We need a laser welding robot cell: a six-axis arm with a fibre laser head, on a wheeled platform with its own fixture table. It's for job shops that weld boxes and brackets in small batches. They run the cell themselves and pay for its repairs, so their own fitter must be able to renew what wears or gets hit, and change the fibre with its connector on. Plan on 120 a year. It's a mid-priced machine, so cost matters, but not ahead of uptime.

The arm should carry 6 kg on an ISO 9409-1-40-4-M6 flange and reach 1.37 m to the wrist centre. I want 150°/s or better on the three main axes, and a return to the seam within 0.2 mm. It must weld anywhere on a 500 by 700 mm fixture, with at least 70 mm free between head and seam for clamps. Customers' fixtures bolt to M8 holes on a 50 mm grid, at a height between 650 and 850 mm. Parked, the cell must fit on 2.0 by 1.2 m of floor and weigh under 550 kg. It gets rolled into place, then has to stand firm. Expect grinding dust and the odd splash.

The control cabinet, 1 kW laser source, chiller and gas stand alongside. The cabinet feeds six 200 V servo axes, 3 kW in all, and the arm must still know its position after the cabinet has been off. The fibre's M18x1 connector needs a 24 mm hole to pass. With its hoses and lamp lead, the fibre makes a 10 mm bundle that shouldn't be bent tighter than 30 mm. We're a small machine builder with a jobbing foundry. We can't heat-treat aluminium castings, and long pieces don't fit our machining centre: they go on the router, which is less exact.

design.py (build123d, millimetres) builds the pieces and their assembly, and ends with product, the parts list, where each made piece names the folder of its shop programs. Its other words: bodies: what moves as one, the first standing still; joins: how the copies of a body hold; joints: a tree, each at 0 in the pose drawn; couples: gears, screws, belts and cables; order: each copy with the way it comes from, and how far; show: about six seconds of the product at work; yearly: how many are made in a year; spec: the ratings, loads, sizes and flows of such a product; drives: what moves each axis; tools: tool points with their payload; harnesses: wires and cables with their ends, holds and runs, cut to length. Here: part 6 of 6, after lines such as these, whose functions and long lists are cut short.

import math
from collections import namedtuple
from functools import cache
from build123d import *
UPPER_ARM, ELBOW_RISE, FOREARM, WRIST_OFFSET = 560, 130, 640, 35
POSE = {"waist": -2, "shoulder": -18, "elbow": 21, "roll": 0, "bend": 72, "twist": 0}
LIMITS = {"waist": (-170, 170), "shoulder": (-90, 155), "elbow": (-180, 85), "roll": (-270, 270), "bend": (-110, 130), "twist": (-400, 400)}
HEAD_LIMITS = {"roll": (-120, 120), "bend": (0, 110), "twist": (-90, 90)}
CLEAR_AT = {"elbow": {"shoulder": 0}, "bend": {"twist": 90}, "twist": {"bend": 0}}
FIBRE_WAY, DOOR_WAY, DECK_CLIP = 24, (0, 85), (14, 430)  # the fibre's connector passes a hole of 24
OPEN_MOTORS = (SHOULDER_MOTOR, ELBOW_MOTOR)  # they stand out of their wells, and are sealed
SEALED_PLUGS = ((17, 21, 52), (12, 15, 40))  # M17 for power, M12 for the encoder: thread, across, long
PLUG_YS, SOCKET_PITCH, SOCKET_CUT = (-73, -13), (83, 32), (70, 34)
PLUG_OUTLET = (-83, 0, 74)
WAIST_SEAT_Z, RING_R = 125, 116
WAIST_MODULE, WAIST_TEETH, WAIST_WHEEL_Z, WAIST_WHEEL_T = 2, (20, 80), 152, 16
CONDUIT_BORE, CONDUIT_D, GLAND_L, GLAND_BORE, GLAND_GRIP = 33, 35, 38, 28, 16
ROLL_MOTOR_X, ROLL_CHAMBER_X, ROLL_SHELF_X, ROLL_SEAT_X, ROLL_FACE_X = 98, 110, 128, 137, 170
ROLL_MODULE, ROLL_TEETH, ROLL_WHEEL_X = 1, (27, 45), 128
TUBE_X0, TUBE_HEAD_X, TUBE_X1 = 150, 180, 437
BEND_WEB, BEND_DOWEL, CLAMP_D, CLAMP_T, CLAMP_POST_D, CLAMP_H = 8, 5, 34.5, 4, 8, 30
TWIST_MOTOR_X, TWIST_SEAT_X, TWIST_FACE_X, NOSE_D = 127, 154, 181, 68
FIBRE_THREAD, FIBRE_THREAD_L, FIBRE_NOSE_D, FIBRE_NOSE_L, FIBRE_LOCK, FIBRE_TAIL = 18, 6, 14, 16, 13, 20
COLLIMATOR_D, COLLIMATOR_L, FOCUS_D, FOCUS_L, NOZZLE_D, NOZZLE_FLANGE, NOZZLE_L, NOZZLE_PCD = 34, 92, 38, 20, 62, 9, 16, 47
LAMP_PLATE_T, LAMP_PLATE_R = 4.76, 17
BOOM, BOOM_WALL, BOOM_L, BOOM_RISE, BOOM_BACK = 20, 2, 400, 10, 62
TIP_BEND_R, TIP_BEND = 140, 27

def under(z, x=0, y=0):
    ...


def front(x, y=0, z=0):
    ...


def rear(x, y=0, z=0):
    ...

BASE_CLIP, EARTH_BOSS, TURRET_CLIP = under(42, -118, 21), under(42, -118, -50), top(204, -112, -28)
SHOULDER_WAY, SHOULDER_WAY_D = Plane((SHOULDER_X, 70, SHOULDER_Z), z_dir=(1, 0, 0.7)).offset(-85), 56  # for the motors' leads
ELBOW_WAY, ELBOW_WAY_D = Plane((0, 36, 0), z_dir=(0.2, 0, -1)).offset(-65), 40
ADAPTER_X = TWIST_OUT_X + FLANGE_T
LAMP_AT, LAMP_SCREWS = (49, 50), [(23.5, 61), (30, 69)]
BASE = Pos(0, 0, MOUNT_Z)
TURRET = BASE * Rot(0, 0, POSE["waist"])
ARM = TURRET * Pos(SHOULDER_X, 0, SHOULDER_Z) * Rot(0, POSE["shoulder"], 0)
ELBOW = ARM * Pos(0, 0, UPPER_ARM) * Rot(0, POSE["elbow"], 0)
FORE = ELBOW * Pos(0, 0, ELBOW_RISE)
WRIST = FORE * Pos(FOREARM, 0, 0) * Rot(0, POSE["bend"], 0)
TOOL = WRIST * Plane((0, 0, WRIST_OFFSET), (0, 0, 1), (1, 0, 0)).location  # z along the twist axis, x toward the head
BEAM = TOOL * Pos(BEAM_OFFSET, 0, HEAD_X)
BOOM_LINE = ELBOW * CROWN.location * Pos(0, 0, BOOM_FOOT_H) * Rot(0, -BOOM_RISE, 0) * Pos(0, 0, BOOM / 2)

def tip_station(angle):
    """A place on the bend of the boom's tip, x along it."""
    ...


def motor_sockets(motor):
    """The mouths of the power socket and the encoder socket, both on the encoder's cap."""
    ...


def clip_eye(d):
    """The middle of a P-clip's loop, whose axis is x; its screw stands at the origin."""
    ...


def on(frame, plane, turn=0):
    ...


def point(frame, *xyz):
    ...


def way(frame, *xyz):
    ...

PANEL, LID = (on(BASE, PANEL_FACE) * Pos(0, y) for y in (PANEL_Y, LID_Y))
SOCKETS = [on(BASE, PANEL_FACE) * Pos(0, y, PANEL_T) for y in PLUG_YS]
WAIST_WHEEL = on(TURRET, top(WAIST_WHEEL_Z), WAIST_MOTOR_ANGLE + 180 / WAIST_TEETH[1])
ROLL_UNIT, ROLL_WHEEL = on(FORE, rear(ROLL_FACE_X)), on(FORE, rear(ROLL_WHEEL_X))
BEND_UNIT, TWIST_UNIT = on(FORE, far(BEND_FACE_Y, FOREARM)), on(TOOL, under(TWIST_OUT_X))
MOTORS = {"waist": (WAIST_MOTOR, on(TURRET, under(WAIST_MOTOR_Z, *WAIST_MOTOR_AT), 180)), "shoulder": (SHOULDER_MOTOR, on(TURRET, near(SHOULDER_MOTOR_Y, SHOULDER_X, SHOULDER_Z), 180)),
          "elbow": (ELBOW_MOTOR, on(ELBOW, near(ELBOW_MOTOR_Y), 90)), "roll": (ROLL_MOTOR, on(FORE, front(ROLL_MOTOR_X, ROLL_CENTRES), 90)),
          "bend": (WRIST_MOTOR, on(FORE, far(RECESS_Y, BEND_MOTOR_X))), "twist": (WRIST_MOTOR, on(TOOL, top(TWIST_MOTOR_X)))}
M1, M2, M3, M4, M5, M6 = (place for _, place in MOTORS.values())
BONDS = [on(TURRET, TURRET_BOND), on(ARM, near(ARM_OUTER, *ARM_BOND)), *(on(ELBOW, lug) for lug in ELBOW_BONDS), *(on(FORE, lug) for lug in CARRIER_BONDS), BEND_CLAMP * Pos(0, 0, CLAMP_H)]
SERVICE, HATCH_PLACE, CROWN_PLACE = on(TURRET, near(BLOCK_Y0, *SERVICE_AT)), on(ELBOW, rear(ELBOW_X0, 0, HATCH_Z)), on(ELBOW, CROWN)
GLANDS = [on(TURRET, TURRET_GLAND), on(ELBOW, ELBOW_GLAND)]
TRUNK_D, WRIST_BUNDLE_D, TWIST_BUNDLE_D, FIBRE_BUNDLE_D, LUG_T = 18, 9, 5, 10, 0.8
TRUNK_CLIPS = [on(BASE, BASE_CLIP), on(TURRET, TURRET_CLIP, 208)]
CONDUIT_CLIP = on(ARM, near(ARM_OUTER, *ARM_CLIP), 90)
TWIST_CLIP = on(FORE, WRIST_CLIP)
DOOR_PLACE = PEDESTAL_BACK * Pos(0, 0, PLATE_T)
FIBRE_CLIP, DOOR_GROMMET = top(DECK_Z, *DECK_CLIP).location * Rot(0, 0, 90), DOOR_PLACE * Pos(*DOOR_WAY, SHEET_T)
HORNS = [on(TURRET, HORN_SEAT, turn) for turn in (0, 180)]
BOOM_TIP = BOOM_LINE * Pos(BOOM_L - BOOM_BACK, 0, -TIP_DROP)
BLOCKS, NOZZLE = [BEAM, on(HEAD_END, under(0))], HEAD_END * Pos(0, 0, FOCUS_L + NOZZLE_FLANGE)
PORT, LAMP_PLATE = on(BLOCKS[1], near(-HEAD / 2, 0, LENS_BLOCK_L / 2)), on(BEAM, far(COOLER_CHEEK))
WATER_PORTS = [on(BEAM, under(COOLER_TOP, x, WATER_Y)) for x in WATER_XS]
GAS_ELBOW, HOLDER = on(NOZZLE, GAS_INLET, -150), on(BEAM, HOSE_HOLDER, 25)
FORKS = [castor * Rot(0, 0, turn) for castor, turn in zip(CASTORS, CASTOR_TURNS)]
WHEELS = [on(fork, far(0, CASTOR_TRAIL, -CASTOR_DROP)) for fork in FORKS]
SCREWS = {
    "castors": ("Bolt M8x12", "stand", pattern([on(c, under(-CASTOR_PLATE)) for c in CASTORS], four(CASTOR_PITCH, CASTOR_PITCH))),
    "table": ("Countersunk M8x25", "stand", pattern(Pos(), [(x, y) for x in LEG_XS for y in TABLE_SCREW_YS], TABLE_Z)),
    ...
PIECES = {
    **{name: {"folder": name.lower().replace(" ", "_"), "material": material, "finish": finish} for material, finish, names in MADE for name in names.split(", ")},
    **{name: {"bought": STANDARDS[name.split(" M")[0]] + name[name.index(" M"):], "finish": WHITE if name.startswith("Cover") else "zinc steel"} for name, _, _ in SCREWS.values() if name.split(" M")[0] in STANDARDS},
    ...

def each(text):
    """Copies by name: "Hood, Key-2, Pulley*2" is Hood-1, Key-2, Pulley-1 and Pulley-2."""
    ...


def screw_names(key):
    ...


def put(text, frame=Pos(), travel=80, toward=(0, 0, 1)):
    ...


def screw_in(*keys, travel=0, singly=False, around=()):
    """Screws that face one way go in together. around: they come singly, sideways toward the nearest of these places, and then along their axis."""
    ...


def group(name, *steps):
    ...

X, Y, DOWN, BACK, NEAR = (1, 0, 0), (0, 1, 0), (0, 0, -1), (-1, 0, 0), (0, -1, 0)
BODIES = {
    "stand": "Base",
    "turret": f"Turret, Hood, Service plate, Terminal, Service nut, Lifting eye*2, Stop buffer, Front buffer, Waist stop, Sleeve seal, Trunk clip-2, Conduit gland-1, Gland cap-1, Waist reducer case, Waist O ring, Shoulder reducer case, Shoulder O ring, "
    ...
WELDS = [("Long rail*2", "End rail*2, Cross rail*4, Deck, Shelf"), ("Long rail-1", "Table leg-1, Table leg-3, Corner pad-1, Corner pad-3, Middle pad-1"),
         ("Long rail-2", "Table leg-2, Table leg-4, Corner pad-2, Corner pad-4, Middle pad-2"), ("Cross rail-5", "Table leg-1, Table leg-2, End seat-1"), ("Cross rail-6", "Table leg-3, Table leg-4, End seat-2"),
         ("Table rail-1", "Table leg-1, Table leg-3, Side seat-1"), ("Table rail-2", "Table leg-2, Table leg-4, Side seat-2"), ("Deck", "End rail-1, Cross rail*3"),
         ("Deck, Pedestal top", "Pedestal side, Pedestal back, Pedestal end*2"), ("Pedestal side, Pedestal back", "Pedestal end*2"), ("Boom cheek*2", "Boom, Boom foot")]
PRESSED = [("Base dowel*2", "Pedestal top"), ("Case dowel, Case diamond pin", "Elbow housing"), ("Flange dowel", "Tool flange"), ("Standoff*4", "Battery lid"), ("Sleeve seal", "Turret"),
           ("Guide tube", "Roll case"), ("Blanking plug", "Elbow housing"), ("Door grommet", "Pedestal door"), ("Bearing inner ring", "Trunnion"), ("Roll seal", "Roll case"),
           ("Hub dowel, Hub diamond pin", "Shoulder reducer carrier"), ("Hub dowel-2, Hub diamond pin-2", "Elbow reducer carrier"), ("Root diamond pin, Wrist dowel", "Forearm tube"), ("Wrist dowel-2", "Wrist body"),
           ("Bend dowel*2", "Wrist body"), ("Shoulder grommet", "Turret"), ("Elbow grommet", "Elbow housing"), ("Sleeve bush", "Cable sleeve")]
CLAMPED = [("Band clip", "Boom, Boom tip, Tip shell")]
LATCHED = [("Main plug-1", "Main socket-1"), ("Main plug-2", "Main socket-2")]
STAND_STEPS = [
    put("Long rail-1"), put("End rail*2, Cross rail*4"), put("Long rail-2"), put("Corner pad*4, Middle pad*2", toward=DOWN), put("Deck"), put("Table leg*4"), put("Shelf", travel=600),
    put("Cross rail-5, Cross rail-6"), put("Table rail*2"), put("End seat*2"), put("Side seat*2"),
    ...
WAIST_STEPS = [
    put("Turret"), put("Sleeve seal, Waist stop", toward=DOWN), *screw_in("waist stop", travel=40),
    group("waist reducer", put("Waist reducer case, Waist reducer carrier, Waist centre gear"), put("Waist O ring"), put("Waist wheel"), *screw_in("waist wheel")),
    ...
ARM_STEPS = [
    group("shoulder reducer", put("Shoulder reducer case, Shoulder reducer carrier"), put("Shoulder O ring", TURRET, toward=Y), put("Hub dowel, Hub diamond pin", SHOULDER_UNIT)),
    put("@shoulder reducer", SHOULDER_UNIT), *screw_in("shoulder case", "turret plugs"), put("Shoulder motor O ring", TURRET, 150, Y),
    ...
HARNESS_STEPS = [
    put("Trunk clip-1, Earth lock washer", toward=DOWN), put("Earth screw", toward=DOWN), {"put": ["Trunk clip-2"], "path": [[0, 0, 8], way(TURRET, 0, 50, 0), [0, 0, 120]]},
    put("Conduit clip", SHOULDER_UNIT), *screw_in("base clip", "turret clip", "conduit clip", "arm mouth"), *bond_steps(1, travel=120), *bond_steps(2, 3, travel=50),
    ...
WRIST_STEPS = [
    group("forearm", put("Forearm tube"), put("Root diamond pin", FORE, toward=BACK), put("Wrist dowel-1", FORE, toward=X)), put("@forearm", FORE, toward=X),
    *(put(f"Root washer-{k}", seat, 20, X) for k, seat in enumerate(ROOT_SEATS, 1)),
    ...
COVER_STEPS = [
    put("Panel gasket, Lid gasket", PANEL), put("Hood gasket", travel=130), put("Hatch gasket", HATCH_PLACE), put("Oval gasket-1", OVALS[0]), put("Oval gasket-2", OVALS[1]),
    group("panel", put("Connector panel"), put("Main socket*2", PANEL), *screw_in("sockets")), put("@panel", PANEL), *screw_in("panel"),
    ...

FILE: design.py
LASER_STEPS = [
    group("boom", put("Boom foot"), put("Boom cheek*2", CROWN_PLACE), put("Boom", CROWN_PLACE)), put("@boom", CROWN_PLACE), *screw_in("boom"), put("Tool adapter", TOOL), *screw_in("adapter"),
    group("laser head",
          put("Bracket leg"), put("Bracket arm", TOOL, toward=DOWN), *screw_in("leg"), put("Collimator block", TOOL, toward=X), put("Focus block", TOOL), *screw_in("head", "head top"),
          put("Collimating lens", TOOL, toward=DOWN), put("Lens O ring-1", TOOL, toward=DOWN), put("Collimator tube", TOOL, toward=DOWN), put("Focusing lens", TOOL), put("Lens O ring-2", TOOL), put("Lens ring", TOOL),
          put("Focus tube", TOOL), *screw_in("tubes", "purge port"), put("Lens O ring-3", TOOL), put("Cover slide", TOOL), put("Gas nozzle", TOOL), *screw_in("nozzle"), put("Gas fitting", GAS_ELBOW),
          put("Port cover", PORT), put("Cooler", TOOL, toward=DOWN), put("Lamp bracket", LAMP_PLATE), *screw_in("port cover", "cooler", "water plug", "lamp bracket"),
          put("Water fitting*2", WATER_PORTS[0]), put("Hose holder", HOLDER), put("Emission lamp", LAMP_PLATE), put("Lamp nut", TOOL, toward=NEAR)),
    put("@laser head", TOOL, 20), *screw_in("bracket"),
    # The fibre is drawn up through pedestal, sleeve and turret with its connector on, and laid into the boom; all that holds or guides it is split, and closes round it
    put("Boom guide", CROWN_PLACE), put("Fibre socket", TOOL, 30, DOWN), *screw_in("fibre socket"), put("Guide cap", CROWN_PLACE), *screw_in("guide"),
    *({"put": [f"Fibre horn-{k}"], "path": [way(horn, 0, 0, 16), way(horn, 40, 0, 0)]} for k, horn in enumerate(HORNS, 1)), *screw_in("horn"),
    *({"put": each(half), "path": [way(BOOM_LINE, 0, 0, -8), way(BOOM_LINE, 0, aside, 0)]} for half, aside in (("Boom tip", -40), ("Tip shell", 40))), {"put": ["Band clip-1"], "in_place": "opened"},
    {"put": ["Pedestal door-1"], "path": [[0, 3, 0], [0, 0, 60]]}, *screw_in("door"), put("Door grommet", DOOR_PLACE, 12), put("Fibre clip", travel=30), *screw_in("fibre clip"),
]


def hinge(name, carrier, moves, frame, axis=(0, 0, 1), at=(0, 0, 0)):
    limits = {"range": [end - POSE[name] for end in LIMITS[name]]} if name in LIMITS else {}
    if name in CLEAR_AT:
        limits["after"] = {other: angle - POSE[other] for other, angle in CLEAR_AT[name].items()}
    return {"name": name, "type": "hinge", "on": carrier, "moves": moves, "at": point(frame, *at), "axis": way(frame, *axis), **limits}


def couple(follows, drive, between, **words):
    return {"follows": follows, "drive": drive, "between": each(between), **words}


def drive(joint, motor, k, rated, peak, speed):
    return {"joint": joint, "by": [f"{motor} stator-{k}", f"{motor} rotor-{k}"], "rated": rated, "peak": peak, "speed": speed, "brake": True}


# ---- Wiring
# The cabinet holds the mains breaker, each rail's fuse and the earth of the screens; its two-channel stop circuit cuts motor power and the laser, and lets the brakes close.
#   Motor power, 200 V three-phase from six drives, plug 1, five pins an axis: waist 4.1 A, shoulder 6.6, elbow 3.4, roll 1.5, bend and twist 1.1
#   Protective earth, from the leading PE contact of plug 1, which also earths its housing, by a splice to the base and to each motor
#   Bonding, AWG16 from that splice to turret, upper arm and elbow housing, and on from lug to lug, past the plugs, to the wrist carrier, and in AWG20 to the wrist: 0.07 ohm to the last
#   Brakes, 24 V from six outputs, plug 1: 0.3 to 0.8 A each
#   Encoders, 5 V 0.1 A, a data pair and the screen (FG) each, plug 2, five pins an axis
#   Encoder backup, 3.6 V from the battery board, under 1 mA
#   Emission lamp, 24 V 20 mA from the laser source, with the fibre, two water hoses and the gas hose
#   Fibre interlock, 24 V 10 mA from the laser source, through the fibre's armour and the connector's seat contacts: a break or a loose connector stops the beam
PHASES = (("AWG18", 4.1), ("AWG16", 6.6), ("AWG18", 3.4), ("AWG22", 1.5), ("AWG24", 1.1), ("AWG24", 1.1))
BRAKE_AMPS = (0.45, 0.8, 0.45, 0.3, 0.3, 0.3)
BOND_WIRE, FINE_BOND_WIRE = "AWG16 flex green-yellow", "AWG20 flex green-yellow"
ENCODER_CABLE, DATA_PAIR = {"kind": "4x0.14 screened robot cable", "d": 3.4}, {"kind": "2x0.05 screened FEP robot cable", "d": 1.6}
MOTOR_PINS = (("U", "red"), ("V", "white"), ("W", "black"), ("BRK+", "yellow"), ("BRK-", "blue"))
ENCODER_PINS = (("5V", "red"), ("0V", "black"), ("SD+", "blue"), ("SD-", "violet"), ("FG", "grey"))


def held(copy, frame, at=(0, 0, 0), along=X):
    return {"by": copy, "at": point(frame, *at), "along": way(frame, *along), "after": copy}


def end(copy, by, frame, z=0, **words):
    return {"on": copy, "by": by, "at": point(frame, 0, 0, z), "out": way(frame, 0, 0, 1), **words}


def led(frame, *points):
    return [point(frame, *p) for p in points]


def earth_lug(k, frame, *out):
    return {"on": f"Bond screw-{k}", "by": "ring M4", "at": point(BONDS[k - 1]), "out": way(frame, *out), "row": way(BONDS[k - 1], 0, 0, 1)}


def motor_ends(*axes):
    ends = {}
    for k in axes:
        (motor, place), copy = list(MOTORS.values())[k - 1], each("Waist encoder, Shoulder encoder, Elbow encoder, Roll encoder, Wrist encoder*2")[k - 1]
        power, signal = (on(place, socket) for socket in motor_sockets(motor))
        if motor in OPEN_MOTORS:
            ends[f"m{k}"] = end(copy, "M17 6", power, SEALED_PLUGS[0][2], drawn=f"Motor plug-{k - 1}", fitted_in_place=True)
            ends[f"e{k}"] = end(copy, "M12 8", signal, SEALED_PLUGS[1][2], drawn=f"Encoder plug-{k - 1}", fitted_in_place=True)
        else:
            ends[f"m{k}"] = end(copy, "Mini-Fit 2x3" if motor.size > 40 else "Micro-Fit 2x3", power, row=way(place, *Y))
            ends[f"e{k}"] = end(copy, "JST GH 7", signal, row=way(place, *Y))
    return ends


# Where the harnesses part: behind the elbow's hatch, and under the near oval cover
INLINE = {"elbow power": ("Elbow housing-1", "Micro-Fit 2x6", (20, -44, -36)), "elbow signal": ("Elbow housing-1", "Micro-Fit 2x7", (20, -44, -12)),
          "wrist power": ("Wrist carrier-1", "Micro-Fit 2x3", (556, -56, -24)), "wrist signal": ("Wrist carrier-1", "Micro-Fit 2x4", (556, -56, -14))}


def inline_ends(where, other, side):
    return {name: end(copy, by, on(FORE, side(*at)), row=way(FORE, *(DOWN if where == "elbow" else Y)), mates=f"{other}.{name}", fitted_in_place=True) for name, (copy, by, at) in INLINE.items() if name.startswith(where)}


def axis_wiring(*stretches, fine=False):
    """Wires and cables for stretches (axis, from, to) between "base", "elbow", "wrist" and "motor". fine: only the data pair is screened, and the encoder's supply runs beside it."""
    wires, cables = [], []
    for k, *places in stretches:
        (size, amps), power, earth, signal, battery = PHASES[k - 1], [], [], [], []
        for place in places:
            if place == "base":
                pins = ("power", 5 * k - 5), "bond.1", ("signal", 5 * k - 5), ("battery", 2 * k - 2)
            else:
                m, e = (f"m{k}", f"e{k}") if place == "motor" else (f"{place} power", f"{place} signal")
                second = place == "elbow" and k == 6
                pins = (m, 6 * second), f"{m}.{6 * second + 6}", (e, 7 * second), (e, 7 * second + 5)
            for ends, pin in zip((power, earth, signal, battery), pins):
                ends.append(pin)
        for pin, (net, colour) in enumerate(MOTOR_PINS, 1):
            wires.append([f"{net}{k}", *(f"{plug}.{first + pin}" for plug, first in power), f"{size if pin < 4 else 'AWG26'} flex {colour}", amps if pin < 4 else BRAKE_AMPS[k - 1]])
        wires.append(["PE", *earth, f"{size} flex green-yellow"])
        for pin, (net, colour) in enumerate(((f"BAT{k}", "orange"), ("GND", "brown")), 1):
            wires.append([net, *(f"{plug}.{first + pin}" for plug, first in battery), f"AWG28 flex {colour}", 0.001])
        cores = []
        for pin, (net, colour) in enumerate(ENCODER_PINS, 1):
            if fine and net in ("5V", "0V"):
                wires.append([f"{net}_{k}", *(f"{plug}.{first + pin}" for plug, first in signal), f"AWG26 flex {colour}", 0.1])
            else:
                cores.append([f"{net}_{k}", *(str(first + pin) for _, first in signal), colour, 0.1])
        cables.append({**(DATA_PAIR if fine else ENCODER_CABLE), "from": signal[0][0], "to": signal[1][0], "cores": cores})
    return {"wires": wires, "cables": cables}


ARM_HARNESS = {
    "name": "Arm", "after": screw_names("grease plugs")[0],
    "ends": {"power": end("Connector panel-1", "heavy-duty 42", on(SOCKETS[0], under(-10)), drawn="Main socket-1", amps=10, keyed="coding pins"),
             "signal": end("Connector panel-1", "heavy-duty 42", on(SOCKETS[1], under(-10)), drawn="Main socket-2", amps=10, keyed="coding pins"),
             "earth": {"on": "Earth screw-1", "by": "ring M5", "at": point(on(BASE, EARTH_BOSS)), "out": BACK, "row": DOWN},
             "bond": {"by": "splice", "at": point(BASE, -205, -36, 40), "along": (0.8, 0.6, 0)},
             "turret earth": earth_lug(1, TURRET, -0.6, -0.8, 0), "arm earth": earth_lug(2, ARM, *BACK), "elbow earth": earth_lug(3, ELBOW, *Y),
             "battery": {"board": "Battery board-1", "ref": "J1"}, **motor_ends(1, 2, 3, 4), **inline_ends("elbow", "Forearm", front)},
    "holds": {"base": held("Trunk clip-1", TRUNK_CLIPS[0], clip_eye(TRUNK_D)), "turret": held("Trunk clip-2", TRUNK_CLIPS[1], clip_eye(TRUNK_D)),
              "gland1": held("Gland cap-1", GLANDS[0], (0, 0, GLAND_GRIP), (0, 0, 1)), "gland2": held("Gland cap-2", GLANDS[1], (0, 0, GLAND_GRIP), DOWN),
              "arm": held("Conduit clip-1", CONDUIT_CLIP, clip_eye(CONDUIT_D)), "roll fork": {"at": point(ELBOW, -14, 12, 160), "along": way(ELBOW, -0.95, 0.2, -0.25)},
              "barrel": held("Shoulder grommet-1", on(TURRET, SHOULDER_WAY), (0, 0, -6), (0, 0, 1)), "well": held("Elbow grommet-1", on(ELBOW, ELBOW_WAY), (0, 0, -4), (0, 0, 1))},
    "runs": [
        {"via": ["power", 125, *led(BASE, (-240, -66, 58)), "bond", 105, "base"], "cover": "ties"},
        ["bond", 110, "earth"],
        {"via": ["signal", 218, *led(BASE, (-235, -10, 55), (-185, 0, 38)), "base"], "cover": "ties"},
        {"via": ["battery", 215, *led(BASE, (-225, 50, 55), (-185, 22, 36)), "base"], "cover": "ties"},
        # Through waist and roll the wires lie loose and greased, so that each twists by itself; one loose turn under the base's floor winds and unwinds with the waist
        ["base", 880, *led(BASE, (-82, -22, 24), (-48, -82, 18), (28, -104, 16), (98, -42, 16), (92, 52, 16), (18, 96, 16), (-44, 58, 18), (-34, 4, 28), (-10, -9, 70), (-9, -9, 130)), *led(TURRET, (-9, -9, 190), (-45, -16, 222)), "turret"],
        {"via": ["turret", 225, *led(TURRET, (-140, -58, 216), (-172, -25, 214), (-160, 25, 225)), "m1"], "cover": "braid"},
        ["turret", 255, *led(TURRET, (-142, -60, 214), (-180, -20, 205), (-162, 45, 220)), "e1"],
        {"via": ["turret", 590, *led(TURRET, (-145, -62, 210), (-183, -10, 192), (-172, 80, 192), (-100, 102, 200), (0, 80, 250), (40, 70, 345)), "barrel"], "cover": "braid"},
        {"via": ["barrel", 102, "m2"], "cover": "sleeve"}, {"via": ["barrel", 128, "e2"], "cover": "sleeve"},
        {"via": ["turret", 490, *led(TURRET, (-160, -95, 214), (-120, -150, 208), (-20, -140, 195), (70, -104, 195)), "gland1"], "cover": "braid"},
        # Over shoulder and elbow the wires lie loose in a smooth, supple rubber sleeve
        {"via": ["gland1", 520, *led(TURRET, (157, -190, 377), (172, -198, 433)), *led(ARM, (12, -192, 50), (-11, -180, 110), (-42, -176, 172)), "arm"], "cover": f"sleeve {CONDUIT_BORE}"},
        {"via": ["arm", 520, *led(ARM, (-48, -176, 412), (-30, -186, 500), (4, -201, 570)), *led(ELBOW, (26, -162, 70)), "gland2"], "cover": f"sleeve {CONDUIT_BORE}"},
        {"via": ["gland2", 290, *led(ELBOW, (42, -62, 160), (42, -36, 166), (30, 4, 178), (-16, 24, 168), (-26, 36, 115)), "well"], "cover": "braid"},
        {"via": ["well", 50, "m3"], "cover": "sleeve"}, {"via": ["well", 75, "e3"], "cover": "sleeve"},
        {"via": ["gland2", 160, *led(ELBOW, (42, -62, 160), (42, -36, 162), (22, 0, 168)), "roll fork"], "cover": "braid"}, ["roll fork", 62, "m4"],
        ["gland2", 222, *led(ELBOW, (42, -62, 159), (42, -36, 158), (20, 4, 156), (-32, 12, 128)), "e4"],
        *({"via": ["gland2", 215, *led(ELBOW, (44, -62, 159), (50, -34, 160), (76, -20, 156), (90, -26, 130), (70, -39, ELBOW_RISE + INLINE[plug][2][2])), plug], "cover": "ties"} for plug in ("elbow power", "elbow signal")),
        ["turret", 70, "turret earth"], ["arm", 75, "arm earth"], ["roll fork", 100, *led(ELBOW, (-41, 28, 138), (-41, 42, 114)), "elbow earth"],
    ],
    **axis_wiring(*((k, "base", "motor" if k < 5 else "elbow") for k in range(1, 7))),
}
ARM_HARNESS["wires"] += [["PE", "power.PE", "bond.1", "AWG14 flex green-yellow"], ["PE", "bond.1", "earth.1", "AWG14 flex green-yellow"],
                         *(["PE", "bond.1", f"{link} earth.1", BOND_WIRE] for link in ("turret", "arm", "elbow"))]
FOREARM_HARNESS = {
    "name": "Forearm", "after": screw_names("neck")[0],
    "ends": {**inline_ends("elbow", "Arm", rear), **motor_ends(5), **inline_ends("wrist", "Twist", rear), "elbow earth": earth_lug(4, ELBOW, *NEAR), "carrier earth": earth_lug(5, FORE, *BACK)},
    "holds": {"bridge": {"tie": "Elbow housing-1", "at": point(FORE, 0, 1, 0), "along": way(FORE, *X)}, "neck": held("Harness grommet-1", FORE, (TUBE_X1 - 2, 0, 0))},
    "runs": [
        *([plug, 117, *led(FORE, (-12, -41, INLINE[plug][2][2]), (-36, -18, -10)), "bridge"] for plug in ("elbow power", "elbow signal")),
        ["bridge", 456, *led(FORE, (100, 0, 0), (180, 0, 0), (250, 18, -12), (330, -18, -12)), "neck"],
        ["neck", 150, *led(FORE, (470, -8, 6), (484, -45, 14), (505, -66, 14)), "m5"],
        ["neck", 140, *led(FORE, (468, -8, 0), (480, -42, 0), (494, -64, 0)), "e5"],
        *(["neck", 150, *led(FORE, (470, -8, -6), (486, -42, -14), (520, -57, INLINE[plug][2][2])), plug] for plug in ("wrist power", "wrist signal")),
        ["elbow earth", 100, *led(FORE, (-40, -32, -16), (-38, -14, -2)), "bridge"], ["neck", 155, *led(FORE, (470, -8, 10), (486, -44, 18), (520, -54, 26)), "carrier earth"],
    ],
    **axis_wiring((5, "elbow", "motor"), (6, "elbow", "wrist")),
}
FOREARM_HARNESS["wires"].append(["PE", "elbow earth.1", "carrier earth.1", BOND_WIRE])
# One loose turn of fine wires round the bend axis, under the cover, winds and unwinds with the wrist. It is held at both ends, so that no plug takes its twist
TWIST_COIL = led(FORE, (629, -55, -25), (656, -58, -21), (672, -58, 1), (664, -57, 27), (639, -56, 40), (611, -57, 37), (590, -64, 21), (590, -70, -5), (611, -69, -22), (635, -57, -16))
TWIST_TIE = (0, -14, (CLAMP_POST_D + TWIST_BUNDLE_D) / 2)
TWIST_HARNESS = {
    "name": "Twist", "after": screw_names("motor plate")[0],
    "ends": {**inline_ends("wrist", "Forearm", front), **motor_ends(6), "carrier earth": earth_lug(6, FORE, -0.6, 0, -0.8), "wrist earth": earth_lug(7, WRIST, *BACK)},
    "holds": {"cheek": held("Wrist clip-1", TWIST_CLIP, clip_eye(TWIST_BUNDLE_D)), "post": {"tie": "Bend clamp-1", "at": point(WRIST, *TWIST_TIE), "along": way(WRIST, *Y), "after": "Bond screw-7"}},
    "runs": [["wrist power", 34, "cheek"], ["wrist signal", 34, "cheek"], ["carrier earth", 46, "cheek"], ["cheek", 340, *TWIST_COIL, "post"],
             ["post", 65, *led(WRIST, (2, 0, 20), (14, 0, 40)), "m6"], ["post", 55, *led(WRIST, (8, 0, 18)), "e6"], ["post", 55, *led(WRIST, (-10, -2, 6), (-21, -10, 2)), "wrist earth"]],
    **axis_wiring((6, "wrist", "motor"), fine=True),
}
TWIST_HARNESS["wires"].append(["PE", "carrier earth.1", "wrist earth.1", FINE_BOND_WIRE])
# The fibre comes over the deck's far edge and up through pedestal and waist. From the turret it hangs in a reserve loop behind the upper arm, and slides in the boom, which pays it out as the wrist asks
FIBRE_HARNESS = {
    "name": "Fibre", "after": "Fibre socket-1",
    "ends": {"source": {"by": "open", "at": [DECK_CLIP[0], 760, FIBRE_BUNDLE_D / 2 + 1], "out": NEAR},
             "socket": end("Fibre socket-1", "lead", on(BEAM, under(-COLLIMATOR_L)), FIBRE_TAIL),
             "flow": end("Water fitting-1", "fitting", WATER_PORTS[0], 12), "return": end("Water fitting-2", "fitting", WATER_PORTS[1], 12),
             "gas": end("Gas fitting-1", "fitting", on(GAS_ELBOW, front(14, 0, 6.5))), "lamp": end("Emission lamp-1", "solder", on(LAMP_PLATE, under(LAMP_PLATE_T - 18, *LAMP_AT)))},
    "holds": {"deck": held("Fibre clip-1", FIBRE_CLIP, clip_eye(FIBRE_BUNDLE_D)), "door": held("Door grommet-1", DOOR_GROMMET, (0, 0, -3), DOWN), "horn": held("Fibre horn-2", HORNS[0], (0, 0, -2), (0, 0, 1)),
              "fan": {"at": point(BEAM, 4, 0, -146), "along": way(BEAM, -0.26, 0, 0.97)}, "holder": held("Hose holder-1", HOLDER, (0, 0, 6))},
    "runs": [{"via": ["source", 405, [4, 660, 30], [0, 590, 120], [0, 520, 182], "deck", 252, "door",
                      1500, [0, 130, 250], [-75, 85, 250], [-125, -10, 250], [-70, -115, 255], [50, -118, 265], [120, -30, 290], [80, 25, 350], [20, 14, 420], *led(BASE, (10, 10, 0), (10, 10, 130)),
                      *led(TURRET, (10, 10, 200), (22, 14, 300), (30, 50, 370)), "horn",
                      2280, *led(TURRET, (-10, 270, 410), (-50, 400, 520), (-80, 440, 760), (-90, 390, 1010), (-80, 270, 1150)), *led(CROWN_PLACE, (-73, 133, 14), (-73, 88, 14), (-50, 31, 14)),
                      *led(BOOM_LINE, (-10, 13, 0), (25, 3, 0), (100, 2, 0), (220, 0, 0)), point(BOOM_TIP, -20, 0, 0), point(BOOM_TIP * tip_station(TIP_BEND)), *led(ELBOW, (504, 0, 315), (590, 0, 307), (671, 0, 291), (728, 0, 257), (762, 0, 200)), "fan"],
              "cover": "grey sleeve"},
             ["fan", 34.4, "socket"], ["fan", 55, "flow"], ["fan", 52, "return"], ["fan", 132, *led(BEAM, (22, -10, -108), (46, -36, -74)), "lamp"],
             ["fan", 114, *led(BEAM, (8, 22, -100)), "holder"], ["holder", 162, *led(BEAM, (36, 0, -4), (42, -20, 38)), "gas"]],
    "cables": [{"kind": "grey fibre", "d": 3, "from": "source", "to": "socket", "cores": [["LOCK+", "3", "1", "white", 0.01], ["LOCK-", "4", "2", "brown", 0.01]]},
               *({"kind": "black PU hose 4x2.5", "d": 4, "from": "source", "to": to} for to in ("flow", "return", "gas")),
               {"kind": "2x0.14 robot cable", "d": 2.5, "from": "source", "to": "lamp", "cores": [["LAMP+", "1", "1", "red", 0.02], ["LAMP-", "2", "2", "black", 0.02]]}],
}
# The two cables to the controller
MAIN_CABLES = [{"name": name, "ends": {"plug": end(f"Main socket-{k + 1}", "heavy-duty 42", on(SOCKETS[k], rear(*PLUG_OUTLET)), drawn=f"Main plug-{k + 1}", amps=10, keyed="coding pins"),
                                       "cabinet": {"by": "open", "at": [-860, y, d / 2 + 1], "out": X}},
                "runs": [["plug", 810, [-466, (y + PLUG_YS[k]) / 2, 474], [-547, y, 331], [-629, y, 191], [-735, y, 50], "cabinet"]],
                "cables": [{"kind": kind, "d": d, "from": "plug", "to": "cabinet", "amps": amps}]}
               for k, (name, kind, d, y, amps) in enumerate((("Power cable", "ready-made motor cable", 30, -62, 6.6), ("Signal cable", "ready-made screened encoder cable", 20, -32, 0.6)))]

# A taught job: a fillet round the corner of a box on the table, the beam leaning 35 degrees toward it, first on the side that faces the robot.
# Then the arm swings away for the next work to be loaded. Axis angles, seconds, at steady welding speed
TAUGHT = [((-15, 14.4, 32, 41.2, 12.8, 90), 1, False),
          ((-9.3, 12.2, 35.7, 36.3, 9.1, 90), 0.5, True),
          ((-3.3, 10.3, 39.7, 25, 5.3, 90), 0.5, True),
          ((2, 9.1, 43.3, 9.1, 2.2, 90), 0.5, True),
          ((8.2, 4.1, 40.7, -45.9, 39.5, 44.9), 0.5, False),
          ((7.6, 19.8, 23.9, -41.3, 59.2, 0), 0.4, False),
          ((7.1, 28.5, 12, -40.4, 61.4, 0), 0.6, True),
          ((6.8, 37.5, -1.4, -39.1, 64.6, 0), 0.6, True),
          ((11.7, 16, 6.2, 0, 67.8, 0), 0.4, False),
          ((-150, -18, 21, 0, 72, 0), 1.5, False),
          (POSE.values(), 1.4, False)]


def move(angles):
    """A taught point. The controller refuses one beyond the arm's limits or the head's."""
    target = dict(zip(POSE, angles))
    assert all(low <= target[name] <= high for name, (low, high) in {**LIMITS, **HEAD_LIMITS}.items())
    return {name: target[name] - POSE[name] for name in POSE}


product = {
    "name": "Laser welding robot cell",
    "yearly": 120,
    "pieces": PIECES,
    "bodies": {body: each(names) + [name for key in SCREWS if SCREWS[key][1] == body for name in screw_names(key)] for body, names in BODIES.items()},

    "joins": [[a, b, how] for how, pairs in (("weld", WELDS), ("press", PRESSED), ("clamp", CLAMPED), ("snap", LATCHED)) for ones, others in pairs for a in each(ones) for b in each(others)],
    "joints": [
        hinge("waist", "stand", "turret", TURRET, at=(0, 0, WAIST_SEAT_Z)), hinge("shoulder", "turret", "upper arm", ARM, Y), hinge("elbow", "upper arm", "elbow", ELBOW, Y),
        hinge("roll", "elbow", "forearm", FORE, X, (ROLL_FACE_X, 0, 0)), hinge("bend", "forearm", "wrist", WRIST, Y), hinge("twist", "wrist", "tool", TOOL, at=(0, 0, TWIST_FACE_X)),
        hinge("waist input", "turret", "waist input", WAIST_WHEEL), hinge("waist rotor", "turret", "waist rotor", M1, DOWN),
        hinge("shoulder rotor", "turret", "shoulder rotor", M2, DOWN), hinge("elbow rotor", "elbow", "elbow rotor", M3),
        hinge("roll input", "elbow", "roll input", ROLL_WHEEL, DOWN), hinge("roll rotor", "elbow", "roll rotor", M4),
        hinge("bend input", "forearm", "bend input", BEND_UNIT), hinge("bend rotor", "forearm", "bend rotor", M5), hinge("twist rotor", "wrist", "twist rotor", M6),
        *(hinge(f"swivel {k}", "stand", f"castor fork {k}", fork) for k, fork in enumerate(FORKS, 1)),
        *(hinge(f"wheel {k}", f"castor fork {k}", f"castor wheel {k}", wheel) for k, wheel in enumerate(WHEELS, 1)),
    ],
    "couples": [
        couple("waist input", "waist", "Waist centre gear, Waist reducer carrier", ratio=-31.5, unit=True),
        couple("waist rotor", "waist input", "Waist pinion, Waist wheel", ratio=-WAIST_TEETH[1] / WAIST_TEETH[0]),
        couple("shoulder rotor", "shoulder", "Shoulder input gear, Shoulder reducer carrier", ratio=140, unit=True),
        couple("elbow rotor", "elbow", "Elbow input gear, Elbow reducer carrier", ratio=121, unit=True),
        couple("roll input", "roll", "Roll wave generator, Roll flexspline", ratio=-50, unit=True),
        couple("roll rotor", "roll input", "Roll pinion, Roll wheel", ratio=-ROLL_TEETH[1] / ROLL_TEETH[0]),
        couple("bend input", "bend", "Bend wave generator, Bend flexspline", ratio=-100, unit=True),
        couple("bend rotor", "bend input", "Pulley*2", belt="Belt-1"),
        couple("twist rotor", "twist", "Twist wave generator, Twist flexspline", ratio=-50, unit=True),
    ],
    # The lesser of what the reducer bears and what the motor gives through it
    "drives": [drive("waist", "Waist", 1, 240, 720, 170), drive("shoulder", "Shoulder", 1, 375, 1020, 190), drive("elbow", "Elbow", 1, 165, 410, 190),
               drive("roll", "Roll", 1, 25, 56, 370), drive("bend", "Wrist", 1, 22, 54, 375), drive("twist", "Wrist", 2, 11, 23, 600)],
    "tools": [{"on": "Tool flange-1", "at": point(TOOL, 0, 0, ADAPTER_X), "payload_kg": 6}],
    "harnesses": [ARM_HARNESS, FOREARM_HARNESS, TWIST_HARNESS, FIBRE_HARNESS, *MAIN_CABLES],
    "order": [*STAND_STEPS, group("robot", *WAIST_STEPS, *ARM_STEPS, *HARNESS_STEPS, *WRIST_STEPS, *COVER_STEPS), put("@robot"), *(put(washer, travel=20) for washer in each("Anchor washer*4")), *screw_in("anchors", singly=True), *LASER_STEPS, put("Main plug*2", PANEL)],
    "show": [{"move": move(angles), "seconds": seconds, "steady": welding} for angles, seconds, welding in TAUGHT],
    # 161 kg of arm; the stand's 320 and the laser head's 3 are estimates
    "spec": {"grams": 484000, "volts": 200, "watts": 2700, "mates": [["Tool flange-1", "PCD 40"]],
             "loads": [{"on": "Tool flange-1", "newtons": 180, "way": DOWN}, {"on": "Boom-1", "newtons": 250, "way": DOWN, "at": point(BOOM_TIP, -35, 0, BOOM / 2)}],  # the payload at 3 g; a hand
             "flows": [{"of": "water", "bar": 4, "in": point(WATER_PORTS[0], 0, 0, 10), "out": point(WATER_PORTS[1], 0, 0, 10), "bore": 2},
                       {"of": "argon", "bar": 2, "in": point(GAS_ELBOW, 12, 0, 6.5), "out": point(NOZZLE, 0, 0, NOZZLE_L - 1), "bore": 2}]},
}
